**Hand-over after visit: ride-on electric laser screed**

The customer hires out concreting plant. They want a ride-on electric laser screed for warehouse and shop floors, where engine fumes are banned. Hirers change weekly, training is short, and machines come back caked and dented. We expect to build 150 a year.

**Work**
- Strike off and close at least 2.2 m per pass, on slabs 100 to 180 mm thick, poured on a firm sub-base.
- Finish within 5 mm under a 3 m straightedge.
- Screed at up to 8 m/min; travel at 30 m/min.
- Piled concrete can drag on the head with 3 kN, anywhere along it.
- Driver up to 120 kg.
- Five hours' work per charge; overnight recharge from their 51.2 V, 35 A chargers.

**Access**
- Drive through a 3.5 m wide, 3 m high door, and turn round in a 9 m bay without reversing.
- Climb 10° site ramps.
- Ride on their lorries, with beds 2.5 m wide. The yard may take things off for this.
- Lorry cranes lift 1,200 kg.

**Hire life**
- Electrics to IP54, working at up to 40 °C.
- Stop functions to ISO 13849, PL d.
- If the machine dies in a pour, two people must get it out with hand tools and a truck's 24 V supply before the concrete sets.
- Parts worn by concrete must be changeable on site.

**Money**
The selling price must stay under 45,000 euros, which leaves about 27,000 to make it.

**Our side**
We are a mid-sized builder of site machinery with our own machining, sheet metal, welding, painting and assembly. Regular suppliers do castings, forgings, extrusions, mouldings, gears, springs, tube work, rubber, heat treatment and plating. Drives, batteries and controls come from catalogues.

## Design

**What the pour asks of the machine**

The hard case is 3 kN of drag at one end of the head on a thin slab. The lift columns stand 1,820 mm apart, so drag 1,400 mm off centre puts 3 × 2,310/1,820 = 3.8 kN on the nearer one. Wet concrete, washing and careless hirers come next.

**1. Carry the head close, without a boom**

A telescopic boom could work from outside the pour. But head, hangers and shafts weigh about 240 kg. At 4 m ahead of the front axle they make 960 kg m, against about 370 from the rest of the machine and 240 from the heaviest driver. It would tip without ballast, and the crane limit leaves little for that. Two short arms therefore hold a fixed crossbeam, with the columns 690 mm ahead of the axle.

The beam is 2,600 mm long. The plough's tail and the auger drive bring the head to 3.03 m. A 3 m beam would leave about 35 mm a side in the door.

**2. Steer in the middle, drive all four wheels**

Skid steering would tear up the sub-base. Steered wheels, driven from inside the axle, would each need a joint at the hub. A centre pin with ±30° leaves both axles straight. The turning radius at the axles is (560 cos 30° + 570)/sin 30° = 2.1 m, and the head's outer corner sweeps a 7.6 m circle. Turning the front axle takes about 8.3 kN × 0.1 rolling resistance × 0.525 m = 440 N m. The self-locking electric cylinder gives 6 kN × 0.152 m = 910 N m at full lock.

The rear axle rocks ±5°, so all four wheels stay down on rough ground.

Each wheel has a 2.39 N m servo and a 160:1 reducer: 2.39 × 160 × 0.9 = 344 N m, or 1.15 kN at the 300 mm radius. Four give 4.6 kN. Drag plus a tenth of the loaded weight needs 4.1 kN, so two driven wheels would stall.

The drives lie inside the 150 mm square axle tubes, out of the concrete. Each is a bench-built cartridge held by four M12 screws, so a yard can swap it. Solid press-on tyres can't be punctured by reinforcement.

**3. Let a shaft take the drag and a screw the weight**

Hydraulics would need a pump and could drip oil on the slab. An electric cylinder alone fails too: 3.8 kN × 0.85 m = 3.2 kN m would put about 570 MPa in its 45 × 5 rod, above the yield of S355. So a 50 mm guide shaft runs beside each cylinder, at about 270 MPa with a lever of 0.75 m; even the core of a usual shaft steel, Cf53, yields only at about 340. Its 30 mm bore saves 36 % of the weight for 13 % of the section modulus.

The shaft's two linear ball bearings lie about 650 mm apart. The lower one takes 3.8 × 1.41/0.65 ≈ 8 kN of its 11. Plain bushes at a friction of 0.15 would add nearly 2 kN and make small corrections jerky.

The lift servo works through a 24:36 belt and a 5 mm ball screw: 2.39 × 1.5 × 2π/0.005 × 0.9 = 4 kN, against about 1.3 kN for half the head with its concrete. That load turns the screw back with about 1 N m. A 2 N m brake sits on the screw itself, so a broken belt can't drop the head.

For a belt change that brake has to come off, and nothing else would carry the 1.3 kN. A split steel collar therefore waits on each guide shaft, under the mast clamp. Slid down to the column's cap and tightened, it holds the head at any height: its M8 screw pulls about 15 kN at 25 N m, which grips the shaft with at least 2 × 0.1 × 15 = 3 kN.

**4. Give the tilted head room**

With the lifts at opposite ends, 370 mm apart in height, the columns' feet draw 38 mm closer. Two fixed columns would bind, so the near one swings on trunnions and the far one is fixed.

Drag also twists the forks on their flanges, the nearer one with 3.8 × 0.83 = 3.15 kN m. Four M12 bolts at about 40 kN hold only 40 × 0.15 × 4 × 0.096 = 2.3 kN m by friction. Two hardened 10 mm dowels, 176 mm apart, take the twist at 18 kN each.

The support arms, 60 × 80 × 5, see 2.8 kN m/26 cm³ ≈ 110 MPa.

**5. Plough, cut, carry away, close**

The plough runs 8 mm above the scraper. At 8 m/min that leaves 0.008 × 2.7 × 8/60 = 2.9 l/s. The 145 mm auger moves 8 l/s when full at 200 rpm. Its full load of 80 kg needs about 44 N m, assuming friction of 0.6 and 30 % efficiency; the drive gives 6.37 × 15 × 0.9 = 86 N m.

The scraper is 450 HB wear steel on seven M10 bolts, in slots that set it to the beam.

Two self-locking cylinders hold pitch with 2 × 2.5 kN × 0.178 m = 890 N m. Drag at 185 mm below the pins needs 555.

The finishing beam floats about ±19 mm on parallel links. It is an aluminium extrusion with a hollow sole, on rubber isolators. Its vibrator gives 0.014 kg m × (2π × 60)² = 2 kN.

**6. Power, cables and stopping**

The chargers fix a 51.2 V pack. At 200 Ah it holds 10.2 kWh, or 2 kW for five hours. It sits behind the rear axle to balance the head.

Drivers stand in two gasketed steel cases with filter fans. Air at 60 m³/h carries 20 W/K, so the front case's estimated 180 W warms it by 9 K.

There are no hoses. Trunk cables cross the steering joint in a slack loop, and the head's leads hang from a junction box under the crossbeam.

Key, emergency buttons, charging interlock and seat switch feed two relay channels. These disable the drivers, close the brakes and open the main contactor.

For a dead machine, each lift screw and the steering cylinder has a hexagon for a hand tool. A 24 V socket releases the wheel brakes.

**Making it at 150 a year**

- **Frames, axles, forks, columns, head:** S355, laser-cut or sawn, bent and welded. Pivot bores and dowel holes are finished after welding, because welding moves them.
- **Hoods:** 2 mm DC01, bent from flat faces, so no press tools.
- **Bearing sleeves:** sand-cast ductile iron, turned. **Hub shafts:** forged 42CrMo4, turned and broached. At 600 each a year, simple patterns and dies pay.
- **Auger flights:** 28 identical pressed half turns per machine.
- **Guide boxes and cylinder ends:** milled aluminium. **Barrels and beam:** aluminium extrusions.
- **Between welded or bent walls:** 1 mm of room a side, filled with picked shims.
- **Bought:** servos, reducers, bearings, ball screws, actuators, battery, drivers, receivers, tyres and seat.

**Assembly and service**

1. Pin the rear axle and front frame to the rear frame; fit the steering cylinder.
2. Slide in the wheel drives, plug them in through the hand holes and close these.
3. Fit battery, driver cases and the rest of the harness.
4. Bolt on the support, then the forks, set plumb and bolted tight before their dowel holes are reamed and the dowels driven.
5. Hang the columns, then the hangers.
6. Build the head aside, lift it in and pin it.
7. Fit hoods, seat and wheels; test the stop chain.

For service, side panels and nose doors come off with a hexagon key, and the rear hood lifts off whole once its leads are undone.

**Check against the brief**

- **2.2 m pass:** width met; scraper 2.50 m, beam 2.60 m. Closing is to be tested: the beam's weak zones lie within the pass, and if they stay open, it needs two vibrators.
- **100 to 180 mm slabs:** met. The lower limit switch trips at 54 mm, and the axle drains clear the sub-base by 208 mm. Above about 200 mm the axles wade.
- **5 mm under 3 m:** to be tested.
- **8 m/min:** auger capacity met; finish to be tested. **30 m/min:** met, 35.
- **3 kN drag:** met for shafts, bearings and arms. Wheel torque is met even with ballast: at the crane's 1,200 kg plus the driver it needs 4.3 kN of 4.6, on an assumed rolling resistance of 0.1. That has to be measured in wet concrete; above 0.12, stronger wheel drives are needed. Grip on wet ground, the welds of forks and hangers, and how the pitch cylinders share an end load are to be tested. One cylinder alone holds 445 N m of the 555, so if the head twists too easily, it must be stiffened or both cylinders made stronger. Not met for steering: the 3 × 1.4 = 4.2 kN m of yaw pushes each axle sideways with 4.2/1.13 = 3.7 kN and loads the centre joint with 3.7 × 0.57 = 2.1 kN m, where the cylinder holds 6 × 0.18 = 1.1. At full lock the load grows to 4.2 × 0.57/(0.56 cos 30° + 0.57) = 2.3 kN m on an arm of 0.152 m, so it must give at least 15 kN, and as the rear axle carries only about 3.9 kN even with the heaviest driver, ballast for its grip has to be worked out within the crane's limit.
- **120 kg driver:** met; 1.2 kN × 0.5 m puts 29 MPa in the seat beam.
- **Five hours:** to be tested. **Overnight charge:** met, 200/35 = 5.7 h.
- **Door:** met; 3.03 m wide, 2.62 m high with the lifts up. **9 m bay:** met, 7.6 m.
- **10° ramp:** pull met, 3.1 kN of 4.6 with rolling resistance. Driverless, with the head raised and downhill, the rear wheels should lift at about 18°; to be tested.
- **2.5 m lorry bed:** met only with the head off (six pins and its leads); then about 2.0 m.
- **1,200 kg:** the budget is 900 kg, but the parts add up to about 1,030 without the ballast; to be weighed.
- **IP54 and 40 °C:** components chosen for it; cases to be tested. **PL d:** to be assessed.
- **Recovery and site changes of wear parts:** provided for, except for a winch; the times, and the pull that the dead machine needs, are to be tested. Rolling alone takes about 1 kN, more than two people can push for long, so a hand winch has to be added to its tools.
- **Price:** not costed; parts and labour have to be added up against the 27,000 euros before release. Folded and welded steel, few dedicated tools, and one servo type for wheels and lifts serve it.

Weak spots: a single central vibrator shakes the beam unevenly, with weak zones expected near 850 mm each side of the middle. The screw brake must come off for a belt change, so the head is set down and the guide shaft's collar tightened first. Forgotten, that drops an end of the head: the brake's screws must stay covered until the collar is set. The motor cover keeps a key off them, but it comes off whether the collar is set or not, so a lock between the two has to be worked out. Near the lowest lift, the mast clamp must be swung aside before hand-winding.

I have yet to draw the motor covers' locks, the stronger cylinder, the ballast and any second vibrator into the model below. It isn't released until the locks and the steering are settled and the cost is added up.

design.py (build123d, millimetres) builds the pieces and their assembly, and ends with product, the parts list, where each made piece names the folder of its shop programs. Its other words: bodies: what moves as one, the first standing still; joins: how the copies of a body hold; joints: a tree, each at 0 in the pose drawn; stops: copies that meet at the end of a range; loops: pins that close a linkage; couples: gears, screws, belts and cables; rolls: how it runs on the floor; cables: drawn only; order: each copy with the way it comes from, and how far; show: about six seconds of the product at work; along: threaded on before the wire is fixed; carries: the load of its use; yearly: how many are made in a year; spec: the ratings, loads, sizes and flows of such a product; drives: what moves each axis; tools: tool points with their payload. Part 1 of 6:

FILE: design.py
"""Ride-on electric laser screed: x runs along the head, +y from the head to the driver, z up from the sub-base."""

import functools
import math
from collections import defaultdict

from build123d import *


# ---- Main sizes
SLAB = 180  # top of the finished concrete
WHEEL_R, TYRE_W, TRACK = 300, 90, 1050
FRONT_Y, REAR_Y, STEER_Y = 690, 1820, 1250  # axles and steering pin
COLUMN_X = 910
STEER, ROCK, PITCH, LIFT_DOWN, LIFT_UP = 30, 5, 5, 130, 240
CLEAR = {4: 4.5, 5: 5.5, 6: 6.6, 8: 9, 10: 11, 12: 13.5, 14: 15.5}
THREAD = {3: 0.5, 4: 0.7, 5: 0.8, 6: 1, 8: 1.25, 10: 1.5, 12: 1.75, 14: 2, 16: 2}
PLATE, SHEET, LEAD_IN = 12, 2, 0.8
CLINCH_HOLE = 8.75  # for a self-clinching nut or standoff M6
SHIM = 1  # room on each side of a part that goes between welded or bent walls; shims of 0.5 to 1.5 are picked to fill it

# ---- Axles and wheel drives
AXLE, AXLE_WALL, AXLE_L = 150, 5, 840
SERVO_LEAD, AUGER_LEAD, LEAD_HOLE, LEAD_HOLE_Y = 13, 17, 32, 46  # the hole passes the lead's M23 plug
HAND_HOLE, HAND_COVER, HAND_SCREWS = (250, 80), (290, 124, 3), [(x, y) for x in (-132, 0, 132) for y in (-52, 52)]
GASKET_T, GASKET_SQUEEZE, DRAIN_HOLE = 2, 0.3, 12
DRIVE_X = AXLE_L / 2 + PLATE  # the face that a drive is screwed to; the sizes below count outward from it
SLEEVE_BORE, SLEEVE_PCD, SLEEVE_BACK, SLEEVE_FLANGE, SLEEVE_NOSE = 138, 166, -22, 14, 88
INNER_SEAT, OUTER_SEAT, TAPER_W, SEAL_SEAT = 27, 59, 19, 79.5
HUB_END, SPLINE_END, HUB_FACE, HUB_PILOT, HUB_NUT_H = -9, 65, 108, 118, 14
SPLINES, SPLINE_W, SPLINE_BORE, SPLINE_D = 6, 6, 23, 28  # straight spline ISO 14, 6 x 23 x 28
WHEEL_PCD, WHEEL_BOLTS = 114.3, 5  # wheel hub 5 x 114.3, M12
REDUCER_PCD, REDUCER_L, WHEEL_RATIO, AUGER_RATIO = 122, 150, 160, 15
SERVO, SERVO_L, SERVO_PCD, SERVO_PILOT, SERVO_SHAFT, SERVO_PLUG = 80, 175, 90, 70, 19, 160  # 80 mm servo flange
SERVO_80, SERVO_110 = (SERVO, SERVO_L, SERVO_PCD, SERVO_PILOT, 6, 35), (110, 225, 130, 95, 8, 55)  # flange, length, bolt circle, pilot, screws, shaft's length
AXLE_CABLE_X = DRIVE_X + SLEEVE_BACK - REDUCER_L - SERVO_PLUG
RIM_R, RIM_T, RIM_W, DISC_T, SPOKES, SPOKE_W, TREAD_BLOCKS = 220, 5, 80, 8, 8, 40, 40
RIM_LEAD, RIM_LEAD_ANGLE, TYRE_PRESS, TYRE_BAND = 1.5, 30, 0.08, 4

# ---- Steering and rock pivots
PIVOT_D, PIVOT_TUBE_D, PIVOT_TUBE_L, BUSH_D, BUSH_FLANGE, PIVOT_SCREW = 40, 80, 148, 50, 4, 31
PIVOT_GAP = PIVOT_TUBE_L / 2 + BUSH_FLANGE + 0.5  # from the middle to each clevis plate
BUSH_BORE, PIN_D, GREASE_GROOVE, KEEPER_T = 40.1, 39.95, (4, 21.3), 6  # pressing closes the bore to 40.04; the groove's width, and its floor from the axis
STEER_Z, ROCK_Z, ROCK_STOP_X = 352, 425, 265
RAM_X, RAM_FRONT_Y, RAM_REAR_Y, RAM_GAP, RAM_LUG_T = -180, 1230, 1690, 30, 10

# ---- Frames
DECK_T, DECK_LIP = 4, 40
FRONT_RAIL_X, FRONT_RAIL_Y, FRONT_DECK_Z = 215, (400, 1040), 455  # each rail's outer wall stands under a cheek
REAR_RAIL_X, REAR_RAIL_Y, REAR_RAIL_Z, REAR_DECK_Z = 275, (1440, 2150), 420, 520
KEEL_X, KEEL_T = 75, 8
FOOT_Z, FOOT_T, SEAT_Y, SEAT_Z, SEAT_BOLTS = 400, 6, 2660, 880, 200
LASHING_EYE = 36  # for a 2 t shackle
CHEEK_T, BULKHEAD_Y, BULKHEAD_CABLE_X, BULKHEAD_CABLE_Z = 10, 470, range(-140, 141, 56), 770
FRONT_CABLE_Y, REAR_CABLE_Y, HANGER_WINDOW, LARGE_GROMMET = 535, 1690, (125, 455), 54

# ---- Hoods and console
HOOD_X, HOOD_NOSE_X, HOOD_TOP_X = 440, 310, 390
HOOD_FRONT, HOOD_CREASE, HOOD_BACK = 1260, 1600, 2160
HOOD_SKIRT, HOOD_BROW, HOOD_EAVE, HOOD_TOP = 450, 965, 1055, 1125
HOOD_SCREW_X, HOOD_SCREW_Z = 200, REAR_DECK_Z + 26
HOOD_FOOT, HOOD_FOOT_HOLE, HOOD_SLIDE = 34, 12, 4  # the deck's front lip alone places the hood; a foot at its back takes 3 of error each way
HOOD_FOOT_SCREWS = [(s * HOOD_SCREW_X, HOOD_BACK + 20) for s in (-1, 1)]
RELEASE_X, RESCUE_X, RESCUE_Z = 170, 230, 1040  # the brakes' release button and its socket, in the hood's back
DOOR_Y, DOOR_Z, DOOR_SCREW_Y, DOOR_SCREW_Z = (1608, 2135), (530, 1010), (1630, 2112), (560, 920)
VENT_Y, VENT_Z, VENT_PITCH, VENT_COUNT = 1965, 872, (66, 19), (4, 11)
NOSE_DOOR, NOSE_DOOR_Z, NOSE_OPENING, NOSE_OPENING_Z = (-170, 170), (460, 960), (-138, 138), (545, 930)  # along the nose's side, back from its middle
NOSE_SCREWS = [(u, z) for u in (-155, 155) for z in (550, 900)]
LATCH_AT, LATCH_SCREWS = (-34, 785), 120
EAVE_SLOT, EAVE_SLOT_Y = (50, 16), 2045
SOCKETS, SOCKET_X, SOCKET_Z = ("Charging socket", "Socket", "Service socket"), (-100, -50, 0), 925  # charger, remote pendant and service lead: no plug fits another's
SLOPE_STOP, SLOPE_ISOLATOR = (-195, 85), (-30, 120)  # across, and up the slope from the brow
TRUNK_X, TRUNK_Z, TRUNK_NOTCH, GROMMET = 40, 695, 68, 32  # the cables that cross the articulation
BONNET_X, BONNET_FRONT, BONNET_BACK, BONNET_NOSE, BONNET_SEAM, BONNET_TOP = 320, 465, 1075, 190, 845, 935
BONNET_JOINT = 1052
BONNET_ROOM, BONNET_STEP = 0.5, 6  # each side of the hood's back stands off the deck's lip, and steps in under the lid
LOUVRE, LOUVRE_PITCH, DUCT, DUCT_GAP, OUTLET_AT = (100, 9), 15, 120, 4, (200, 770)  # the front case's cooling air
BONNET_SCREW_Y, BONNET_SCREW_Z = (540, 1000), (FRONT_DECK_Z + 26, BONNET_SEAM + 12)
CONSOLE_X, CONSOLE_Z, CONSOLE_FOOT_X, CONSOLE_SCREW_Y = 310, HOOD_TOP + 25, 200, (1965, 2095)
CONSOLE_SIDE = [(1925, CONSOLE_Z), (1925, 1170), (2010, 1228), (2280, 1190), (2280, CONSOLE_Z)]
GRIP_X, GRIP_Y, GRIP_D, GRIP_RISE, GRIP_LEAN, GRIP_BEND, GRIP_L = 285, 2240, 25, 95, 52, 60, 95
PANEL_HOLE = 22.3  # 22 mm panel switches
CONTROLS = {"Emergency stop": [(215, 205)], "Key switch": [(-215, 205)], "Thumb joystick": [(-150, 205), (150, 205)],
            "Push button": [(x, 205) for x in (-75, -25, 25, 75)], "Display": [(0, 105)]}  # across, and back from the crest

# ---- Electrics
CASE, CASE_T, CASE_MOUNT, CASE_WINDOW_Z, MOUNT_H = (420, 360, 205), 2, (340, 286), 156, 15
CASE_WINDOW, CASE_SLIT, BACKPLATE = (380, 50, 15), 20, (384, 304, 6)
CASE_OPENING, LID_SCREWS, LID_GAP, LID_GASKET_T = (388, 308), (300, 332), 4, 6  # the lid seats on four standoffs, with its foam squeezed by a third
FAN_AT, FAN_BORE, FAN_SCREWS, FILTER, FAN_DEPTH, FILTER_DEPTH = (45, 105), 116, 105, 130, 66, 24  # 60 m3/h and the skin take 23 W/K: the front drivers' 180 W warm their air by 8 K
CASE_BASE = CASE_T + BACKPLATE[2]
FRONT_CASE_Y, REAR_CASE_Y = 780, 1470
MODULE, MODULE_Y, MODULE_SCREWS = (45, 150, 80), -40, 166
MODULE_X = [56 * k for k in range(-3, 4)]
BUS_AT, BUS, BUS_SCREWS, BUS_STUD_X, BUS_STUD_Y, BUS_PLUG_Y, POST_TOP = (85, 100), (130, 56, 40), 142, (-51, -17, 17, 51), 11, -19, 14
FUSE_AT, FUSE, FUSE_SCREWS, FUSE_POSTS = (-250, 1800), (150, 90, 60), 174, [(-50, 15), (20, 15), (55, -25), (15, -25), (-25, -25)]
CONTACTOR_AT, CONTACTOR, CONTACTOR_SCREWS, CONTACTOR_POSTS = (40, 1800), (70, 70, 64), 94, [(-17, 8), (17, 8), (0, -22)]
BOARD_AT, BOARD, BOARD_SCREWS, BOARD_H = (-75, 96), (160, 80, 1.6), (150, 70), 10
BOARD_PLUG_X, BOARD_PLUG_Y, BOARD_COIL_PLUG = (-64, -50, -32, -10, 17, 48), 28, (68, -20)
BATTERY, BATTERY_Y, BATTERY_BOLTS, BATTERY_POST = (740, 250, 300), 2020, (790, 180), (60, -85)

# ---- Support, crossbeam and forks
BEAM, BEAM_L, BEAM_Z = 120, 940, 978
ARM_X, ARM_W, ARM_H, ARM_Y = 270, 60, 80, (-105, 600)
ARM_Z = BEAM_Z - BEAM / 2 - ARM_H / 2
ARM_BOLT_Y, CRUSH_D = (240, 340, 440, 540), 20
POST_H = 112
FLANGE, FLANGE_BOLTS, FLANGE_LUG = (204, 134), (172, 84), (72, 50)
FLANGE_DOWEL, DOWEL_SEAT, FLANGE_DOWELS = 10.01, 9.98, [(-88, 0), (88, 0)]  # 10 m6 in P7, reamed through both flanges with the fork set plumb
FORK_RIB, FORK_RIB_T, FORK_RIB_Z = (130, 24), 6, 28
FORK_X, FORK_END, FORK_T, FORK_H, FORK_PLAY = BEAM_L / 2 + 2 * PLATE, 1005, 8, 128, 3
SWING_T, FORK_WEB_END = 12, 738
TRUNNION_D, TRUNNION_PCD, TRUNNION_BOSS, TRUNNION_T, TRUNNION_FLANGE = 25, 66, 42, 12, 88
TRUNNION_PILOT, TRUNNION_BUSH, SPOT_FACE = 35, 28, 1  # the fork's two seats, and the column's two, are bored in line after welding
JUNCTION, JUNCTION_SCREWS, PAD_T = (180, 110, 125), 204, 10

# ---- Lift columns, measured from the guide shaft with +x outward
COLUMN_W, COLUMN_T, COLUMN_WEB, COLUMN_EDGE, COLUMN_Z = 120, 5, 72, -85, (858, 1606)
SLOT, SLOT_Z = (110, 48), (1195, 1350, 1505)
BOX, BOX_H, BOX_SCREW_X, BOX_SCREW_Z = (118, COLUMN_W - 2 * (COLUMN_T + SHIM)), 104, 49, 92  # the screws lie this far above and below the crossbeam's middle
BOX_GAP, RETAINER_T, RETAINER_SCREWS, GUN_HOLE = 22, 3, 84, 20
TIE_H, TIE_TAP_Z, JACK_Z = 45, 33, 64  # the jack screws in the web lie this far above and below the crossbeam's middle
CAP_T, TOP_SEAT, TOP_SEAT_PCD, TOP_NIPPLE_Z = 6, (88, 104, 20), 90, 24  # the upper guide bush hangs under the cap: its seat's body, head and head's height
SHAFT_D, SHAFT_BORE, SHAFT_Z = 50, 30, (498, 1830)
ROD_X, ROD_D, ROD_PIN_Z, TOP_PIN_Z, ROD_EYE = -125, 45, 526, 1585, 30
BARREL, BARREL_BORE, BARREL_SCREWS, BARREL_TOP, BLOCK_H, NOSE_H = 76, 64, 58, 1465, 30, 30  # inside
PISTON_H, NUT_FLANGE, NUT_PCD, SPIGOT_H, BAND_D, BAND_Z = 64, 10, 51, 4, 61, (8, 23)
PISTON_Z = BARREL_TOP - SPIGOT_H - LIFT_UP - 6 - NUT_FLANGE - PISTON_H
BARREL_FOOT = PISTON_Z - LIFT_DOWN - SPIGOT_H
DRIVE_Z, DRIVE_T = BARREL_TOP + BLOCK_H, 10
BELT_PITCH, BELT_TEETH, MOTOR_TEETH, SCREW_TEETH, BELT_CENTRES, LEAD = 5, 65, 24, 36, 87, 5
PULLEY_Z = DRIVE_Z + DRIVE_T + 3
COVER_X, COVER_Z, COVER_T, COVER_SCREW_X = (-258, -160), (1272, 1626), 1.5, (-240, -184)
GUARD_X, GUARD_T, LEAD_NOTCH = ROD_X + 45, 4, (ROD_X - 42, 10, 12)  # the notch passes the brake's lead: its place, width and depth
BRAKE, BRAKE_L, BRAKE_PCD, BRAKE_BORE, BRAKE_Z = 76, 37, 66, 10, 1610  # the screw's own brake hangs under a bridge at this height
BRIDGE_T, BRIDGE_SCREW_X, CRANK_HOLE, CRANK_TOP = 6, 20, 20, 1621  # a socket wrench reaches the screw's hexagon through cover and bridge
BELT_SLACK, BELT_PULL = 3, 1  # how far the motor slides in to free its belt, and out to tighten it
MAGNET, MAGNET_Z, OVERRUN = (10, 4), 36, 4  # each limit switch trips this far before its stop
SWITCH_REACH = 10  # a switch trips while the magnet is still this far from its middle
SWITCH_Z = (PISTON_Z - LIFT_DOWN + MAGNET_Z + OVERRUN - SWITCH_REACH, PISTON_Z + LIFT_UP + MAGNET_Z - OVERRUN + SWITCH_REACH)
SWING_BIGHT = 85  # the thin leads arch this high from the swinging column to its fork
BREATHER_D, BREATHER_PITCH, BREATHER_Z = 12, 1.5, BARREL_TOP - 30  # above the guide band's highest place; the screw is greased through its hole
MAST_X, MAST_D, MAST_Z, MAST_CLAMP_H, RECEIVER_Z = -75, 40, (1770, 2380), 30, 2030  # above the clamp

# ---- Feet and hangers, measured from the pitch pin
PITCH_Z, ROLL_Z = 415, 440
FOOT_BLOCK, FOOT_BLOCK_Z, SEAT_T, SOCKET_H, DOWEL_Z = (60, 75), (418, 478), 20, 44, 24
HANGER_X, HANGER_Y, HANGER_T, RIB_X = 53, 38, 16, 77  # inner faces, the sides' thickness, and the ribs' middle
HANGER_TOP = 46  # the rod seat passes over it with one lift at each end of its stroke
COLLAR_AT, COLLAR_T, PITCH_FOOT, PITCH_TUBE, PITCH_GAP = (-185, 20), 36, (-160, -130), 45, 20

# ---- Head
ROOF_Z, HOUSING_T, HOUSING_X, HOUSING_Y, HOUSING_EDGE = 360, 4, (-1400, 1305), (-130, 115), 243
AUGER_D, AUGER_PITCH, AUGER_TUBE, FLIGHT_T, FLIGHTS = 145, 175, 60, 4, 28  # 8 litres a second at 200 rpm, and 25 clear under the roof
AUGER_Z = SLAB + 6 + AUGER_D / 2
BEARING_X, BEARING_H, BEARING_RING, STUD_Y, STUD_L, STUD_IN = -1330, 42.9, (-16, 22), 33, 130, 16  # the idle end: height and bolts of a UCPA206
OVAL_BOLTS, OVAL_T, OVAL_MIDDLE, OVAL_SET = 117, 14, 18, 8  # the drive end: bolts, flange and ring's middle of a UCFL206, and how far it is set up or down
JOURNAL_COLLAR, END_FLOAT = 20, 2  # the idle collar stands off its bearing, so that the end plate takes all the thrust
OVAL_X = HOUSING_X[1] - OVAL_MIDDLE
AUGER_X = (BEARING_X - BEARING_RING[0] + END_FLOAT + JOURNAL_COLLAR, OVAL_X - BEARING_RING[1] - JOURNAL_COLLAR)
BRACKET_T, APRON_Y, APRON_Z = 6, (-60, 98), SLAB + 66
END_T, TORQUE_ARM_T, TORQUE_GAP, TORQUE_Y, TORQUE_BUSH, REDUCER_FEET = 10, 8, 4, -105, 30, (144, 44)
REDUCER_X = HOUSING_X[1] + END_T + PLATE + TORQUE_GAP + TORQUE_ARM_T
AUGER_LOOP = (1400, 140, 850)  # the bight of the motor's hanging lead
BLADE_T, BLADE_END, PLOUGH_Z, PLOUGH_FLARE, PLOUGH_TAIL = 6, HOUSING_X[1] - 1, (SLAB + 10, 345), 10, 175
PLOUGH_BOLTS = [(x, 300) for x in range(-1265, 1236, 500)]
CHUTE_X, CHUTE_R, CHUTE_TURN, CHUTE_TAIL, CHUTE_T, CHUTE_Z = (-1180, -1300), 350, 38, 55, 5, (SLAB + 2, 342)
CHUTE_BOLTS = [(-1205, 300), (-1265, 300)]
SCRAPER_LAP = 20  # over the discharge plate, so that the striking edge is unbroken
SCRAPER_X, SCRAPER_Z = (CHUTE_X[0] - SCRAPER_LAP, BLADE_END), (SLAB + 2, 275)
SCRAPER_BOLTS = [(x, 256) for x in (-1100, -740, -260, 260, 740, 1100, 1260)]
STRAP_X, TILT_AT, TILT_SCREWS = 490, (-90, -30), 76
SOLE_L, SOLE_T, RIB_Y, RIB_T, RIB_H, TOE_Y = 2600, 6, (-380, -220), 6, 60, -425  # it bends at 39 Hz and twists at 113, each well off the vibrator's 60
SOLE_H, CELL, CELL_PITCH, CELL_FLOOR = 18, (48, 11), 53, 4  # between the ribs the sole is a box of three cells
FLOAT_X, FLOAT_T, FLOAT_Y, FLOAT_Z, LINK_L, LINK, FLOAT_STOP_Y = 570, 6, -165, (285, 335), 220, (42, 22), -255
FLOAT_BASE_T, FLOAT_BOLTS = 8, [(x, z) for x in (-57, 57) for z in (287, 328)]
ISOLATOR, ISOLATOR_X, ISOLATOR_Z, SADDLE_T, SADDLE_TOP = (30, 30), 23, 220, 5, 255
MOUNT_TOP, MOUNT_T, MOUNT_BOLT_X, MOUNT_BOLT_Z, VIBRATOR_FEET, VIBRATOR_H = 250, 5, (-215, -140, 140, 215), 222, (70, 112), 75
SOLE_Y = sum(RIB_Y) / 2
MOUNT_Y = SOLE_Y - SHIM / 2

# ---- Materials and finishes
S355, DC01, C45, ALU, STAINLESS = "structural steel S355", "steel DC01", "steel C45", "aluminium 6061-T6", "stainless steel 304"
YELLOW, GREY, BLACK, HEAD_GREY, WHEEL_GREY = "#e6c31e paint", "#55565a paint", "black paint", "#8f9088 paint", "#8a897f paint"
X, Y, Z = Vector(1, 0, 0), Vector(0, 1, 0), Vector(0, 0, 1)
LOW = (Align.CENTER, Align.CENTER, Align.MIN)
SIDES = (-1, 1)
PIECES = {}


def made(name, material, finish, **more):
    def enter(maker):
        PIECES[name] = {"folder": name.lower().replace(" ", "_"), "material": material, "finish": finish, **more}
        return functools.cache(maker)
    return enter


def bought(name, sold_as, material, finish, grams, **more):
    def enter(maker):
        PIECES[name] = {"bought": sold_as, "material": material, "finish": finish, "grams": grams, **more}
        return functools.cache(maker)
    return enter


# ---- Features that many pieces share

def on(point, up=Z, across=None):
    """A place at point, with its z along up and its x along across."""
    up = Vector(up).normalized()
    return Plane(point, across or (Y if abs(up.X) > 0.9 else (X - up * up.X)), up).location


def grid(a, b):
    return [(i * a / 2, j * b / 2) for i in SIDES for j in SIDES]


def ring(pcd, count, start=0):
    return [(pcd / 2 * math.cos(a), pcd / 2 * math.sin(a)) for a in (math.radians(start + 360 * k / count) for k in range(count))]


def outline(*corners, mode=Mode.ADD):
    """A polygon in the open sketch; a corner's third number is its radius."""
    with BuildSketch() as shape:
        Polygon(*[c[:2] for c in corners], align=None)
        for c in corners:
            if len(c) > 2:
                fillet(shape.vertices().sort_by_distance((c[0], c[1], 0))[0], c[2])
    add(shape.sketch, mode=mode)


def mirrored(*half):
    """The corners of an outline that is symmetric about its upright axis."""
    return [*half, *[(-c[0], *c[1:]) for c in half[::-1]]]


def panel(u, v, radius=0, mode=Mode.ADD):
    outline(*[(a, b, radius) if radius else (a, b) for a, b in ((u[0], v[0]), (u[1], v[0]), (u[1], v[1]), (u[0], v[1]))], mode=mode)


def holes(d, points):
    with Locations(*points):
        Circle(d / 2, mode=Mode.SUBTRACT)


def drill(d, points, along, depth):
    """Holes in the open part, from points along a direction."""
    with Locations(*[on(p, along) for p in points]):
        Cylinder(d / 2, depth, align=LOW, mode=Mode.SUBTRACT)


def tap_blind(d, points, along, depth):
    drill(d, points, along, depth)
    drill(round(d - THREAD[d] + 0.01, 1), points, along, depth + 2.5 * THREAD[d])


def lead_in(d, point):
    """A chamfer at the mouth of a bore that opens upward."""
    with Locations(on(point, -Z)):
        Cone(d / 2 + LEAD_IN, d / 2, LEAD_IN, align=LOW, mode=Mode.SUBTRACT)


def threads(d, points, along, depth, male=False, pitch=None):
    return [{"male": male, "d": d, "pitch": pitch or THREAD[d], "from": list(Vector(p)), "to": list(Vector(p) + along * depth)} for p in points]


def level(points, z):
    return [(x, y, z) for x, y in points]


def turned(*profile, mode=Mode.ADD):
    """Revolves (diameter, z) corners about z in the open part."""
    with BuildSketch(Plane.XZ) as half:
        Polygon(*[(d / 2, z) for d, z in profile], align=None)
    revolve(half.sketch, Axis.Z, mode=mode)


def rod(d, z0, z1, at=(0, 0), mode=Mode.ADD):
    with Locations((*at, z0)):
        Cylinder(d / 2, z1 - z0, align=LOW, mode=mode)


def block(x, y, z0, z1, radius=0, at=(0, 0), mode=Mode.ADD):
    with BuildSketch(Plane.XY.offset(z0)) as base:
        panel((at[0] - x / 2, at[0] + x / 2), (at[1] - y / 2, at[1] + y / 2), radius)
    extrude(base.sketch, z1 - z0, mode=mode)


def box_section(w, h, wall):
    """Cold-formed hollow section, in the open sketch."""
    RectangleRounded(w, h, 2 * wall)
    RectangleRounded(w - 2 * wall, h - 2 * wall, wall, mode=Mode.SUBTRACT)


def sides_of(face):
    return list(zip(face, face[1:] + face[:1]))


def folded(t, r, *faces, seams=(), inside=None):
    """Sheet of thickness t behind the flat faces of a skin. Each face is bent, with radius r, from an earlier one whose edge it shares; edges shared with a face in seams stand back for a corner weld."""
    faces, seams = [[[Vector(p) for p in f] for f in group] for group in (faces, seams)]
    middle = lambda points: sum(points, Vector()) / len(points)
    normal = lambda f: sum((a.cross(b) for a, b in sides_of(f)), Vector()).normalized()
    shared = lambda f, g: next(((i, j) for i, e in enumerate(sides_of(f)) for j, h in enumerate(sides_of(g)) if e in (h, h[::-1])), None)
    if normal(faces[0]).dot((Vector(inside) if inside else middle(sum(faces + seams, []))) - faces[0][0]) < 0:
        faces[0].reverse()
    back, bends = [[0] * len(f) for f in faces], []
    for k, face in enumerate(faces[1:], 1):
        p = next(p for p in range(k) if shared(faces[p], face))
        i, j = shared(faces[p], face)
        if faces[p][i] == face[j]:
            face.reverse()
            i, j = shared(faces[p], face)
        (a, b), n = sides_of(faces[p])[i], normal(faces[p])
        turn = math.atan2(normal(face).cross(n).dot((b - a).normalized()), n.dot(normal(face)))
        back[p][i] = back[k][j] = (r + t * (turn > 0)) * math.tan(abs(turn) / 2)
        bends.append((p, i, k, j, turn))
    solids, trimmed = [], []
    for face, backs in zip(faces, back):
        n = normal(face)
        for other in seams + [f for f in faces if f is not face]:
            if (edge := shared(face, other)) and not backs[edge[0]]:
                backs[edge[0]] = t * math.tan(math.acos(abs(n.dot(normal(other)))) / 2) + (0.05 if other in seams else 0.3)
        ways = [(b - a).normalized() for a, b in sides_of(face)]
        corners = []
        for i, p in enumerate(face):
            u, v = n.cross(ways[i - 1]), n.cross(ways[i])
            corners.append(p + u * backs[i - 1] + ways[i - 1] * ((backs[i] - backs[i - 1] * u.dot(v)) / ways[i - 1].dot(v)))
        trimmed.append(sides_of(corners))
        solids.append(Solid.extrude(Face(Wire.make_polygon(corners)), n * t))
    for p, i, k, j, turn in bends:
        (a, b), (d, c), n = trimmed[p][i], trimmed[k][j], normal(faces[p])
        way = (b - a).normalized()
        a, b = a + way * max(0, (c - a).dot(way)), b + way * min(0, (d - b).dot(way))
        hinge = Axis(a + n * (r + t), -way) if turn > 0 else Axis(a - n * r, way)
        solids.append(Solid.revolve(Face(Wire.make_polygon([a, b, b + n * t, a + n * t])), math.degrees(abs(turn)), hinge))
    return solids[0].fuse(*solids[1:], tol=1e-4).clean() if bends else solids[0]


def strips(section, x0, x1):
    """The faces that a line of (y, z) corners sweeps from x0 to x1."""
    return [[(x0, *a), (x1, *a), (x1, *b), (x0, *b)] for a, b in zip(section, section[1:])]


def at_x(x, corners):
    return [(x, *c) for c in corners]


def other_side(face):
    return [(-x, y, z) for x, y, z in face]


# ---- Wheels and axles

@made("Wheel disc", S355, WHEEL_GREY)
def make_wheel_disc():
    half = math.pi / SPOKES
    root, reach = SPOKE_W / 2 / math.sin(half), 198
    with BuildPart() as disc:
        with BuildSketch():
            Circle(RIM_R - RIM_T - 0.1)
            with BuildSketch(mode=Mode.PRIVATE) as window:
                outline((root, 0), (2 * reach, -(2 * reach - root) * math.tan(half)), (2 * reach, (2 * reach - root) * math.tan(half)))
                Circle(reach, mode=Mode.INTERSECT)
                fillet(window.vertices(), 13)
            with PolarLocations(0, SPOKES):
                add(window.sketch, mode=Mode.SUBTRACT)
            holes(60.4, [(0, 0)])
            holes(CLEAR[12], ring(WHEEL_PCD, WHEEL_BOLTS))
        extrude(amount=DISC_T)
    return disc.part


@made("Wheel rim", S355, WHEEL_GREY)
def make_wheel_rim():
    with BuildPart() as rim:
        w, lead = RIM_W / 2, RIM_LEAD / math.tan(math.radians(RIM_LEAD_ANGLE))
        turned((2 * (RIM_R - RIM_T), -w), (2 * RIM_R, -w), (2 * RIM_R, w - lead), (2 * (RIM_R - RIM_LEAD), w), (2 * (RIM_R - RIM_T), w))
    return rim.part


CUP_SEAT, CONE_SEAT = 67.97, 40.02  # N7 and m5 for the 32008 bearings
SLEEVE_OUTSIDE = [(SLEEVE_BORE - 2.2, SLEEVE_BACK), (SLEEVE_BORE - 0.2, SLEEVE_BACK + 1), (SLEEVE_BORE - 0.2, 0), (188, 0), (190, 1), (190, SLEEVE_FLANGE - 1),
                  (188, SLEEVE_FLANGE), (96, SLEEVE_FLANGE), (90, SLEEVE_FLANGE + 3), (90, SLEEVE_NOSE - 1), (88, SLEEVE_NOSE)]
SLEEVE_INSIDE = [(81, SLEEVE_BACK), (80, SLEEVE_BACK + 0.5), (80, SLEEVE_BACK + 5), (76, SLEEVE_BACK + 5), (76, 6), (70, 9), (CUP_SEAT, 11), (CUP_SEAT, INNER_SEAT), (62, INNER_SEAT),
                 (62, OUTER_SEAT), (CUP_SEAT, OUTER_SEAT), (CUP_SEAT, SEAL_SEAT - 0.5), (69, SEAL_SEAT), (72, SEAL_SEAT), (72, SLEEVE_NOSE - 1), (73, SLEEVE_NOSE)]


@made("Bearing sleeve", "ductile iron", GREY)
def make_bearing_sleeve():
    with BuildPart() as sleeve:  # seats for two 32008 bearings and a 72 mm seal, and room for the hub nut's socket wrench
        turned(*SLEEVE_OUTSIDE, *SLEEVE_INSIDE[::-1])
        drill(CLEAR[12], level(ring(SLEEVE_PCD, 4, 45), SLEEVE_FLANGE), -Z, SLEEVE_FLANGE)
        tap_blind(8, level(ring(REDUCER_PCD, 4), SLEEVE_BACK), Z, 18)
    return sleeve.part


HUB_SHOULDER = OUTER_SEAT + TAPER_W
HUB_OUTSIDE = [(37.6, HUB_END), (40, HUB_END + 1.2), (40, 6), (37.6, 6), (37.6, 9), (CONE_SEAT, 9), (CONE_SEAT, HUB_SHOULDER), (48, HUB_SHOULDER), (50, HUB_SHOULDER + 1.5), (50, HUB_FACE - 17),
               (56, HUB_FACE - 14), (138, HUB_FACE - 14), (140, HUB_FACE - 13), (140, HUB_FACE - 1), (138, HUB_FACE), (60, HUB_FACE), (60, HUB_PILOT - 1), (58, HUB_PILOT)]
HUB_INSIDE = [(SPLINE_BORE + 1, HUB_END), (SPLINE_BORE, HUB_END + 0.5), (SPLINE_BORE, SPLINE_END), (32, SPLINE_END), (32, HUB_PILOT - 0.5), (33, HUB_PILOT)]


def splines(play, z0, z1, mode=Mode.ADD):
    with BuildSketch(Plane.XY.offset(z0)) as teeth:
        with PolarLocations(0, SPLINES):
            Rectangle(SPLINE_D / 2 - 4 * play, SPLINE_W - play, align=(Align.MIN, Align.CENTER))
    extrude(teeth.sketch, z1 - z0, mode=mode)


@made("Hub shaft", "alloy steel 42CrMo4", "blackened steel", threads=threads(40, [(0, 0, HUB_END)], Z, 6 - HUB_END, True, 1.5))
def make_hub_shaft():
    with BuildPart() as shaft:
        turned(*HUB_OUTSIDE, *HUB_INSIDE[::-1])
        drill(12, level(ring(WHEEL_PCD, WHEEL_BOLTS), HUB_FACE), -Z, 14)
        splines(0, HUB_END, SPLINE_END, Mode.SUBTRACT)
    return shaft.part


@made("Axle tube", S355, GREY)
def make_axle_tube():
    with BuildPart() as tube:
        with BuildSketch(Plane.YZ):
            box_section(AXLE, AXLE, AXLE_WALL)
        extrude(amount=AXLE_L / 2, both=True)
        drill(LEAD_HOLE, [(s * AXLE_CABLE_X, LEAD_HOLE_Y, AXLE / 2) for s in SIDES], -Z, AXLE_WALL)
        with BuildSketch(Plane.XY.offset(-AXLE / 2)):  # a hand hole under the servos' plugs
            SlotOverall(*HAND_HOLE)
            with Locations(*HAND_SCREWS):
                Circle(3)
        extrude(amount=AXLE_WALL, mode=Mode.SUBTRACT)
    return tube.part


@made("Axle cover", S355, GREY)
def make_axle_cover():
    with BuildPart() as cover:  # the axle's lowest point
        with BuildSketch():
            RectangleRounded(*HAND_COVER[:2], 10)
            holes(CLEAR[6], HAND_SCREWS)
            holes(DRAIN_HOLE, [(0, 0)])
        extrude(amount=HAND_COVER[2])
    return cover.part


@made("Axle gasket", "rubber EPDM", "black rubber")
def make_axle_gasket():
    with BuildPart() as gasket:
        with BuildSketch():
            RectangleRounded(*HAND_COVER[:2], 10)
            holes(CLEAR[6], HAND_SCREWS)
            SlotOverall(*HAND_HOLE, mode=Mode.SUBTRACT)
        extrude(amount=GASKET_T)
    return gasket.part


@made("Axle end plate", S355, GREY)
def make_axle_end_plate():
    with BuildPart() as plate:
        with BuildSketch():
            RectangleRounded(AXLE + 16, AXLE + 16, 14)
            holes(SLEEVE_BORE + 0.2, [(0, 0)])
            holes(12, ring(SLEEVE_PCD, 4, 45))
        extrude(amount=-PLATE)
    return plate.part


@made("Axle saddle", S355, GREY)
def make_axle_saddle():
    foot = WHEEL_R + AXLE / 2 - ROCK_Z
    with BuildPart() as saddle:
        with BuildSketch(Plane.XZ):
            outline(*mirrored((70, foot), (70, foot + 25), (55, 58, 40)))
            holes(PIVOT_TUBE_D + 0.2, [(0, 0)])
        extrude(amount=5, both=True)
    return saddle.part


@made("Rock stop", S355, GREY)
def make_rock_stop():
    with BuildPart() as stop:
        Box(40, 60, 20, align=LOW)
    return stop.part


PIVOT_TUBE_OUTSIDE = [(PIVOT_TUBE_D - 2, -PIVOT_TUBE_L / 2), (PIVOT_TUBE_D, 1 - PIVOT_TUBE_L / 2), (PIVOT_TUBE_D, PIVOT_TUBE_L / 2 - 1), (PIVOT_TUBE_D - 2, PIVOT_TUBE_L / 2)]
PIVOT_TUBE_INSIDE = [(BUSH_D + 2, -PIVOT_TUBE_L / 2), (BUSH_D, 1 - PIVOT_TUBE_L / 2), (BUSH_D, PIVOT_TUBE_L / 2 - 1), (BUSH_D + 2, PIVOT_TUBE_L / 2)]


@made("Pivot tube", S355, GREY)
def make_pivot_tube():
    with BuildPart() as tube:
        turned(*PIVOT_TUBE_OUTSIDE, *PIVOT_TUBE_INSIDE[::-1])
        drill(6, [(PIVOT_TUBE_D / 2, 0, 0)], -X, PIVOT_TUBE_D / 2)  # for the grease nipple
    return tube.part


BUSH_OUTSIDE = [(BUSH_D - 1, -40), (BUSH_D + 0.08, -38.5), (BUSH_D + 0.08, 0), (70, 0), (70, BUSH_FLANGE)]
BUSH_INSIDE = [(BUSH_BORE + 1, -40), (BUSH_BORE, -39.5), (BUSH_BORE, BUSH_FLANGE - 0.5), (BUSH_BORE + 1, BUSH_FLANGE)]


@made("Pivot bush", "phosphor bronze", "bronze")
def make_pivot_bush():
    with BuildPart() as bush:
        turned(*BUSH_OUTSIDE, *BUSH_INSIDE[::-1])
        block(*GREASE_GROOVE[::-1], -40, BUSH_FLANGE, at=(GREASE_GROOVE[1] / 2, 0), mode=Mode.SUBTRACT)  # on the unloaded side, out to the thrust face
    return bush.part


PIN_L = 2 * (PIVOT_GAP + PLATE)
PIN_OUTSIDE = [(PIVOT_D - 2, -PIN_L), (PIN_D, 2 - PIN_L), (PIN_D, 0), (80, 0), (80, 7), (78, 8)]


@made("Pivot pin", C45, "steel")
def make_pivot_pin():
    with BuildPart() as pin:
        turned((0, -PIN_L), *PIN_OUTSIDE, (0, 8))
        drill(CLEAR[8], [(s * PIVOT_SCREW, 0, 8) for s in SIDES], -Z, 8)
        tap_blind(10, [(0, 0, -PIN_L)], Z, 22)
    return pin.part


@made("Pin keeper", S355, GREY)
def make_pin_keeper():
    with BuildPart() as keeper:  # the steering pin goes in from below, and hangs on this
        with BuildSketch():
            Circle(PIVOT_TUBE_D / 2)
            holes(CLEAR[10], [(0, 0)])
        extrude(amount=KEEPER_T)
    return keeper.part


# ---- Front frame

@made("Front rail", S355, GREY)
def make_front_rail():
    with BuildPart() as rail:
        with BuildSketch(Plane.XZ):
            box_section(50, 80, 4)
        extrude(amount=FRONT_RAIL_Y[0] - FRONT_RAIL_Y[1])
    return rail.part


@made("Spine", S355, GREY)
def make_spine():
    with BuildPart() as spine:
        with BuildSketch(Plane.XZ):
            box_section(80, 70, 4)
        extrude(amount=FRONT_Y + AXLE / 2 - FRONT_RAIL_Y[1])
    return spine.part


@made("Bumper", S355, GREY)
def make_bumper():
    with BuildPart() as bumper:
        with BuildSketch(Plane.XZ):
            panel((-268, 268), (368, 475), 10)
        extrude(amount=6)
    return bumper.part


@made("Front cross plate", S355, GREY)
def make_front_cross_plate():
    with BuildPart() as plate:
        with BuildSketch(Plane.XZ):
            outline(*mirrored((150, 280, 10), (268, 315, 20), (268, FRONT_DECK_Z)))
        extrude(amount=-PLATE)
    return plate.part


TONGUE_ROOT = FRONT_RAIL_Y[1] + PLATE - STEER_Y


@made("Tongue", S355, GREY)
def make_tongue():
    with BuildPart() as tongue:
        with BuildSketch():
            outline(*mirrored((115, TONGUE_ROOT), (48, 58, 45)))
            holes(PIVOT_TUBE_D + 0.2, [(0, 0)])
        extrude(amount=PLATE / 2, both=True)
    return tongue.part


@made("Steering lug", S355, GREY)
def make_steering_lug():
    root = FRONT_RAIL_Y[1] + PLATE - RAM_FRONT_Y
    with BuildPart() as lug:
        with BuildSketch():
            outline((-62, root), (50, root), (22, 24, 20), (-22, 24, 20))
            holes(16, [(0, 0)])
        extrude(amount=RAM_LUG_T / 2, both=True)
    return lug.part


@made("Front deck", S355, GREY)
def make_front_deck():
    x, y0, y1, z = BONNET_X - SHEET, BULKHEAD_Y, BONNET_BACK - SHEET, FRONT_DECK_Z
    lip = at_x(x, [(y0, z), (y1, z), (y1, z + DECK_LIP), (y0, z + DECK_LIP)])
    with BuildPart() as deck:
        add(folded(DECK_T, 6, *strips([(y0, z), (y1, z)], -x, x), lip, other_side(lip), *strips([(y1, z), (y1, z + DECK_LIP)], -x, x)))
        drill(CLINCH_HOLE, [(s * HOOD_SCREW_X, y1, BONNET_SCREW_Z[0]) for s in SIDES], -Y, DECK_T)
        for s in SIDES:
            drill(CLINCH_HOLE, [(s * x, y, BONNET_SCREW_Z[0]) for y in BONNET_SCREW_Y], -s * X, DECK_T)
        drill(GROMMET, [(s * AXLE_CABLE_X, FRONT_CABLE_Y, z) for s in SIDES], Z, DECK_T)
        drill(CLEAR[6], [(a, FRONT_CASE_Y + b, z) for a, b in grid(*CASE_MOUNT)], Z, DECK_T)
    return deck.part


@made("Cheek", S355, GREY)
def make_cheek():
    foot, top = FRONT_DECK_Z + DECK_T, ARM_Z + ARM_H / 2
    with BuildPart() as cheek:
        with BuildSketch(Plane.YZ):
            outline((BULKHEAD_Y, foot), (760, foot), (760, foot + 40), (590, top, 30), (150, top, 10), (150, 752, 30), (390, 690, 60), (445, 560, 60))
            holes(CLEAR[12], [(y, ARM_Z) for y in ARM_BOLT_Y])
            holes(110, [(570, 640)])
            holes(LASHING_EYE, [(200, 790)])
        extrude(amount=CHEEK_T / 2, both=True)
    return cheek.part


CHEEK_X = ARM_X - ARM_W / 2 - SHIM - CHEEK_T / 2


@made("Bulkhead", S355, GREY)
def make_bulkhead():
    x = CHEEK_X - CHEEK_T / 2
    with BuildPart() as wall:
        with BuildSketch(Plane.XZ):
            panel((-x, x), (FRONT_DECK_Z + DECK_T, BONNET_TOP - 5))
            holes(GROMMET, [(a, BULKHEAD_CABLE_Z) for a in BULKHEAD_CABLE_X])
        extrude(amount=-DECK_T)
    return wall.part


# ---- Rear frame and driver's place

@made("Rear rail", S355, GREY)
def make_rear_rail():
    with BuildPart() as rail:
        with BuildSketch(Plane.XZ):
            box_section(50, REAR_DECK_Z - REAR_RAIL_Z, 4)
        extrude(amount=REAR_RAIL_Y[0] - REAR_RAIL_Y[1])
    return rail.part


@made("Rear cross plate", S355, GREY)
def make_rear_cross_plate():
    with BuildPart() as plate:
        with BuildSketch(Plane.XZ):
            outline(*mirrored((120, 250, 8), (120, 392, 20), (306, 412, 8), (306, REAR_DECK_Z)))
        extrude(amount=PLATE)
    return plate.part


CLEVIS_ROOT = REAR_RAIL_Y[0] - PLATE - STEER_Y


@made("Upper clevis", S355, GREY)
def make_upper_clevis():
    with BuildPart() as clevis:  # its front corners are the steering stops
        with BuildSketch():
            outline(*mirrored((290, CLEVIS_ROOT), (252, -76, 6)))
            holes(PIVOT_D, [(0, 0)])
            holes(CLEAR[6], [(s * PIVOT_SCREW, 0) for s in SIDES])  # for the boring jig
            holes(120, [(s * 160, 60) for s in SIDES])
        extrude(amount=PLATE)
    return clevis.part


@made("Lower clevis", S355, GREY)
def make_lower_clevis():
    with BuildPart() as clevis:
        with BuildSketch():
            outline(*mirrored((110, CLEVIS_ROOT), (46, -52, 42)))
            holes(PIVOT_D, [(0, 0)])
            holes(8, [(s * PIVOT_SCREW, 0) for s in SIDES])
        extrude(amount=-PLATE)
    return clevis.part


@made("Axle hanger", S355, GREY)
def make_axle_hanger():
    x = REAR_RAIL_X - 25
    with BuildPart() as hanger:
        with BuildSketch(Plane.XZ):
            outline(*mirrored((x, 312, 25), (x, REAR_DECK_Z)))
            holes(PIVOT_D, [(0, ROCK_Z)])
            holes(8, [(s * PIVOT_SCREW, ROCK_Z) for s in SIDES])
            holes(70, [(s * HANGER_WINDOW[0], HANGER_WINDOW[1]) for s in SIDES])
        extrude(amount=PLATE / 2, both=True)
    return hanger.part


@made("Keel", S355, GREY)
def make_keel():
    y0, y1 = REAR_RAIL_Y[0], REAR_Y - PIVOT_GAP - PLATE
    with BuildPart() as keel:  # takes the lower clevis's pull to the deck and the axle hanger
        with BuildSketch(Plane.YZ):
            outline((y0, 255), (y1, 330), (y1, REAR_DECK_Z), (y0, REAR_DECK_Z))
            holes(140, [(y0 + 135, 410)])
        extrude(amount=KEEL_T / 2, both=True)
    return keel.part


@made("Anchor lug", S355, GREY)
def make_anchor_lug():
    root = REAR_Y - PIVOT_GAP - PLATE - RAM_REAR_Y
    with BuildPart() as lug:
        with BuildSketch():
            outline(*mirrored((40, root), (22, -24, 18)))
            holes(16, [(0, 0)])
        extrude(amount=RAM_LUG_T / 2, both=True)
    return lug.part


@made("Tail plate", S355, GREY)
def make_tail_plate():
    with BuildPart() as plate:
        with BuildSketch(Plane.XZ):
            panel((-306, 306), (FOOT_Z, REAR_DECK_Z))
        extrude(amount=-6)
    return plate.part


FUSE_HOLES, CONTACTOR_HOLES = [[(x + s * screws / 2, y) for s in SIDES] for (x, y), screws in ((FUSE_AT, FUSE_SCREWS), (CONTACTOR_AT, CONTACTOR_SCREWS))]


@made("Rear deck", S355, GREY)
def make_rear_deck():
    z, y0, x0, x1 = REAR_DECK_Z, HOOD_FRONT + SHEET, HOOD_NOSE_X - 10, HOOD_X - 5
    tab = TRUNK_NOTCH + 12
    lip = mirrored((x0, y0, z), (x0, y0, z + DECK_LIP), (tab, y0, z + DECK_LIP), (tab, y0, TRUNK_Z + 40))
    with BuildPart() as deck:  # the trunk cables pass through its front lip, so that the hood lifts off them
        add(folded(DECK_T, 6, level(mirrored((x0, y0), (x0 + 2, y0 + 14), (x1, HOOD_CREASE + 5), (x1, HOOD_BACK), (x1 - 20, HOOD_BACK + HOOD_FOOT)), z), lip))
        drill(GROMMET, [(s * TRUNK_X, y0, TRUNK_Z) for s in SIDES], Y, DECK_T)
        drill(CLINCH_HOLE, level(FUSE_HOLES + CONTACTOR_HOLES + HOOD_FOOT_SCREWS, z), Z, DECK_T)
        drill(CLINCH_HOLE, [(s * HOOD_SCREW_X, y0, HOOD_SCREW_Z) for s in SIDES], Y, DECK_T)
        drill(LARGE_GROMMET, [(s * HANGER_WINDOW[0], REAR_CABLE_Y, z) for s in SIDES], Z, DECK_T)
        drill(CLEAR[6], [(a, REAR_CASE_Y + b, z) for a, b in grid(*CASE_MOUNT)], Z, DECK_T)
        drill(CLEAR[10], [(a, BATTERY_Y + b, z) for a, b in grid(*BATTERY_BOLTS)], Z, DECK_T)
    return deck.part


SEAT_BEAM_Y = (REAR_Y + PIVOT_GAP + PLATE, SEAT_Y + 40)


@made("Seat beam", S355, GREY)
def make_seat_beam():
    with BuildPart() as beam:
        with BuildSketch(Plane.XZ):
            box_section(70, 70, 4)
        extrude(amount=SEAT_BEAM_Y[0] - SEAT_BEAM_Y[1])
    return beam.part


@made("Seat post", S355, GREY)
def make_seat_post():
    with BuildPart() as post:
        with BuildSketch():
            box_section(50, 60, 4)
        extrude(amount=SEAT_Z - FOOT_Z)
    return post.part


@made("Seat plate", S355, GREY)
def make_seat_plate():
    with BuildPart() as plate:
        with BuildSketch():
            RectangleRounded(SEAT_BOLTS + 40, SEAT_BOLTS + 40, 20)
            holes(CLEAR[8], grid(SEAT_BOLTS, SEAT_BOLTS))
        extrude(amount=6)
    return plate.part


@made("Footplate", S355, GREY)
def make_footplate():
    x, y0, y1, z = 295, REAR_RAIL_Y[1] + 6, SEAT_Y - 45, FOOT_Z
    side = at_x(x, [(y0, z), (y1, z), (y1, z + 45), (y0, z + 115)])
    with BuildPart() as plate:
        add(folded(FOOT_T, 8, *strips([(y0, z), (y1, z)], -x, x), side, other_side(side)))
        drill(LASHING_EYE, [(-x, y0 + 75, z + 55)], X, 2 * x)
        with BuildSketch(Plane.XY.offset(z)):
            with Locations(*[(s * 160, (y0 + y1) / 2) for s in SIDES]):
                with GridLocations(0, 55, 1, 7):
                    SlotOverall(170, 20)
        extrude(amount=FOOT_T, mode=Mode.SUBTRACT)
    return plate.part


# ---- Rear hood: one skin of flat faces, cut into shell, nose, slope and back

RISE = (HOOD_TOP - HOOD_BROW) / (HOOD_CREASE - HOOD_FRONT)
TAPER = (HOOD_X - HOOD_NOSE_X) / (HOOD_CREASE - HOOD_FRONT)
CHAMFER = (HOOD_TOP - HOOD_EAVE) / (HOOD_X - HOOD_TOP_X)

PEAK_RUN = (HOOD_TOP - HOOD_EAVE) / (RISE + TAPER * CHAMFER)
PEAK = (HOOD_X - TAPER * PEAK_RUN, HOOD_CREASE - PEAK_RUN, HOOD_TOP - RISE * PEAK_RUN)  # where cheek, chamfer and slope meet
EAVE, RIDGE, BROW = (HOOD_X, HOOD_CREASE, HOOD_EAVE), (HOOD_TOP_X, HOOD_CREASE, HOOD_TOP), (HOOD_NOSE_X, HOOD_FRONT, HOOD_BROW)
HOOD_FOOT_Z = REAR_DECK_Z + DECK_T + SHEET
SKIN_TOP = level(mirrored((HOOD_TOP_X, HOOD_CREASE), (HOOD_TOP_X, HOOD_BACK)), HOOD_TOP)
SKIN_CHAMFER = [RIDGE, PEAK, EAVE, (HOOD_X, HOOD_BACK, HOOD_EAVE), (HOOD_TOP_X, HOOD_BACK, HOOD_TOP)]
SKIN_SIDE = at_x(HOOD_X, [(HOOD_CREASE, HOOD_EAVE), (HOOD_CREASE, HOOD_SKIRT), (HOOD_CREASE + 30, HOOD_SKIRT), (HOOD_CREASE + 30, REAR_DECK_Z),
                          (HOOD_BACK - 20, REAR_DECK_Z), (HOOD_BACK, HOOD_FOOT_Z), (HOOD_BACK, HOOD_EAVE)])
SKIN_CHEEK = [EAVE, PEAK, BROW, (HOOD_NOSE_X, HOOD_FRONT, HOOD_SKIRT), (HOOD_X, HOOD_CREASE, HOOD_SKIRT)]
SKIN_FRONT = mirrored(BROW, (HOOD_NOSE_X, HOOD_FRONT, HOOD_SKIRT))
SKIN_SLOPE = mirrored(BROW, PEAK, RIDGE)
SKIN_BACK = mirrored((HOOD_X, HOOD_BACK, HOOD_FOOT_Z), (HOOD_X, HOOD_BACK, HOOD_EAVE), (HOOD_TOP_X, HOOD_BACK, HOOD_TOP))
SKIN_FOOT = level(mirrored((HOOD_X, HOOD_BACK), (HOOD_X - 25, HOOD_BACK + HOOD_FOOT)), HOOD_FOOT_Z)
SHELL_FACES = [SKIN_TOP, SKIN_CHAMFER, other_side(SKIN_CHAMFER), SKIN_SIDE, other_side(SKIN_SIDE)]
NOSE_FACES = [SKIN_FRONT, SKIN_CHEEK, other_side(SKIN_CHEEK)]
SLOPE = on((0, HOOD_FRONT, HOOD_BROW), (0, -RISE, 1))
NOSE_SIDES = [Plane((s * (HOOD_X + HOOD_NOSE_X) / 2, (HOOD_FRONT + HOOD_CREASE) / 2, 0), (s * TAPER, 1, 0), (1, -s * TAPER, 0)) for s in SIDES]  # both look to +x
EAVE_PLACES = [on((s * (HOOD_X + HOOD_TOP_X) / 2, EAVE_SLOT_Y, (HOOD_EAVE + HOOD_TOP) / 2), (s * CHAMFER, 0, 1), (-s, 0, CHAMFER)) for s in SIDES]
DOOR_SCREWS = [(y, z) for y in DOOR_SCREW_Y for z in DOOR_SCREW_Z]
CONSOLE_CABLE_Y, CONSOLE_GROMMET = 2030, 60


def through(d, place, points, depth=SHEET):
    drill(d, [(place * Pos(*p)).position for p in points], -Plane(place).z_dir, depth)


@made("Hood shell", DC01, YELLOW)
def make_hood_shell():
    with BuildPart() as shell:
        add(folded(SHEET, 3, *SHELL_FACES, seams=[*NOSE_FACES, SKIN_SLOPE, SKIN_BACK]))
        with BuildSketch(Plane.YZ):
            panel((DOOR_SCREW_Y[0] + 22, DOOR_SCREW_Y[1] - 14), (DOOR_Z[0] + 45, DOOR_Z[1] - 20), 20)
            with Locations(*DOOR_SCREWS):
                Circle(CLINCH_HOLE / 2)
        extrude(amount=HOOD_X, both=True, mode=Mode.SUBTRACT)
        drill(CLEAR[6], [(s * CONSOLE_FOOT_X, y, HOOD_TOP) for s in SIDES for y in CONSOLE_SCREW_Y], -Z, SHEET)
        drill(CONSOLE_GROMMET, [(0, CONSOLE_CABLE_Y, HOOD_TOP)], -Z, SHEET)
        with BuildSketch(*EAVE_PLACES):
            SlotOverall(*EAVE_SLOT)
        extrude(amount=-SHEET, mode=Mode.SUBTRACT)
    return shell.part


@made("Hood nose", DC01, YELLOW)
def make_hood_nose():
    with BuildPart() as nose:
        add(folded(SHEET, 3, *NOSE_FACES, seams=[*SHELL_FACES, SKIN_SLOPE]))
        drill(PANEL_HOLE, [(x, HOOD_FRONT, SOCKET_Z) for x in SOCKET_X], Y, SHEET)
        drill(CLEAR[6], [(s * HOOD_SCREW_X, HOOD_FRONT, HOOD_SCREW_Z) for s in SIDES], Y, SHEET)
        with BuildSketch(Plane.XZ.offset(-HOOD_FRONT)):  # open below, for the trunk cables
            panel((-TRUNK_NOTCH, TRUNK_NOTCH), (HOOD_SKIRT - 30, TRUNK_Z + 28), 20)
        extrude(amount=-SHEET, mode=Mode.SUBTRACT)
        with BuildSketch(*NOSE_SIDES):  # the way to the driver case
            panel(NOSE_OPENING, NOSE_OPENING_Z, 20)
            with Locations(*NOSE_SCREWS):
                Circle(CLINCH_HOLE / 2)
        extrude(amount=2 * SHEET, both=True, mode=Mode.SUBTRACT)
    return nose.part


LATCH_HOLES = [(LATCH_AT[0], LATCH_AT[1] + s * LATCH_SCREWS / 2) for s in SIDES]


@made("Nose door", DC01, YELLOW)
def make_nose_door():
    with BuildPart() as door:
        with BuildSketch():
            panel(NOSE_DOOR, NOSE_DOOR_Z, 6)
            holes(CLEAR[6], NOSE_SCREWS)
            holes(CLEAR[5], LATCH_HOLES)
        extrude(amount=SHEET / 2, both=True)
    return door.part


@made("Hood slope", DC01, YELLOW)
def make_hood_slope():
    with BuildPart() as slope:
        add(folded(SHEET, 3, SKIN_SLOPE, seams=[*SHELL_FACES, *NOSE_FACES]))
        through(PANEL_HOLE, SLOPE, [SLOPE_STOP, SLOPE_ISOLATOR])
    return slope.part


@made("Hood back", DC01, YELLOW)
def make_hood_back():
    with BuildPart() as back:
        add(folded(SHEET, 3, SKIN_BACK, SKIN_FOOT, seams=SHELL_FACES))
        drill(HOOD_FOOT_HOLE, level(HOOD_FOOT_SCREWS, HOOD_FOOT_Z), -Z, SHEET)
        drill(PANEL_HOLE, [(x, HOOD_BACK, RESCUE_Z) for x in (RELEASE_X, RESCUE_X)], -Y, SHEET)
        with BuildSketch(Plane.XZ.offset(-HOOD_BACK)):  # vents
            with Locations((0, 930)):
                with GridLocations(50, 0, 13, 1):
                    SlotOverall(130, 10, rotation=90)
        extrude(amount=SHEET, mode=Mode.SUBTRACT)
    return back.part


@made("Side panel", DC01, YELLOW)
def make_side_panel():
    with BuildPart() as door:
        with BuildSketch(Plane.YZ):
            panel(DOOR_Y, DOOR_Z, 8)
            holes(CLEAR[6], DOOR_SCREWS)
            with Locations((VENT_Y, VENT_Z)):
                with GridLocations(*VENT_PITCH, *VENT_COUNT):
                    SlotOverall(54, 9, mode=Mode.SUBTRACT)
        extrude(amount=SHEET / 2, both=True)
    return door.part


CREST, HEEL = CONSOLE_SIDE[2:4]
DESK_FALL = (CREST[1] - HEEL[1]) / (HEEL[0] - CREST[0])
DESK = on((0, *CREST), (0, DESK_FALL, 1))
TRAY_FACES = [*strips([CONSOLE_SIDE[0], CONSOLE_SIDE[-1]], -CONSOLE_X, CONSOLE_X), *[at_x(s * CONSOLE_X, CONSOLE_SIDE) for s in SIDES]]
DESK_FACES = strips(CONSOLE_SIDE, -CONSOLE_X, CONSOLE_X)


@made("Console tray", DC01, GREY)
def make_console_tray():
    with BuildPart() as tray:
        add(folded(SHEET, 3, *TRAY_FACES, seams=DESK_FACES))
        with BuildSketch(Plane.XY.offset(CONSOLE_Z)):  # room for the hand that fits the switches
            panel((-150, 150), (1990, 2140), 20)
            panel((-250, 250), (2160, 2255), 20)
        extrude(amount=SHEET, mode=Mode.SUBTRACT)
        drill(18, [(s * GRIP_X, GRIP_Y, CONSOLE_Z) for s in SIDES], Z, SHEET)  # the grips are plug-welded here
    return tray.part


@made("Console desk", DC01, GREY)
def make_console_desk():
    with BuildPart() as desk:
        add(folded(SHEET, 3, *DESK_FACES, seams=TRAY_FACES))
        through(PANEL_HOLE, DESK, sum(CONTROLS.values(), []))
        through(GRIP_D + 0.9, DESK, [(s * GRIP_X, (GRIP_Y - CREST[0]) * math.hypot(1, DESK_FALL)) for s in SIDES])
    return desk.part


CHANNEL_T = 3


def channel(length, hole, spacing):
    w, h = 25, CONSOLE_Z - HOOD_TOP
    with BuildPart() as part:
        add(folded(CHANNEL_T, 3, *strips([(-w, h), (-w, 0), (w, 0), (w, h)], -length / 2, length / 2)))
        drill(hole, [(s * spacing / 2, 0, 0) for s in SIDES], Z, CHANNEL_T)
    return part.part


@made("Console foot", DC01, GREY)
def make_console_foot():
    return channel(180, CLINCH_HOLE, CONSOLE_SCREW_Y[1] - CONSOLE_SCREW_Y[0])


@made("Hood bow", DC01, YELLOW)
def make_hood_bow():
    return channel(2 * HOOD_TOP_X - 20, CLEAR[6], 2 * CONSOLE_FOOT_X)  # carries the pull on the grips to the hood's edges


GRIP_WALL = 2.5


@made("Grip", "mild steel S235", BLACK)
def make_grip():
    with BuildPart() as grip:
        with BuildLine(Plane.XZ):
            stem = Line((0, 0), (0, GRIP_RISE))
            knee = JernArc(stem @ 1, stem % 1, GRIP_BEND, -GRIP_LEAN)
            Line(knee @ 1, knee @ 1 + (knee % 1) * GRIP_L)
        with BuildSketch():
            Circle(GRIP_D / 2)
            Circle(GRIP_D / 2 - GRIP_WALL, mode=Mode.SUBTRACT)
        sweep()
    return grip.part


# ---- Front hood

WALL_Z = (FRONT_DECK_Z + 1, BONNET_SEAM + 25)
CASE_FLOOR = {"front": Vector(0, FRONT_CASE_Y, FRONT_DECK_Z + DECK_T + MOUNT_H), "rear": Vector(0, REAR_CASE_Y, REAR_DECK_Z + DECK_T + MOUNT_H)}
CASE_END_X = CASE[0] / 2 - CASE_T / 2  # the ends' outer faces
INTAKE = CASE_FLOOR["front"] + Vector(BONNET_X - SHEET, *FAN_AT)


def louvres(place, depth, count=7):
    """A stack of level slots, cut inward from a place of the open part."""
    with BuildSketch(place) as slots:
        with GridLocations(0, LOUVRE_PITCH, 1, count):
            SlotOverall(*LOUVRE)
    extrude(slots.sketch, -depth, mode=Mode.SUBTRACT)
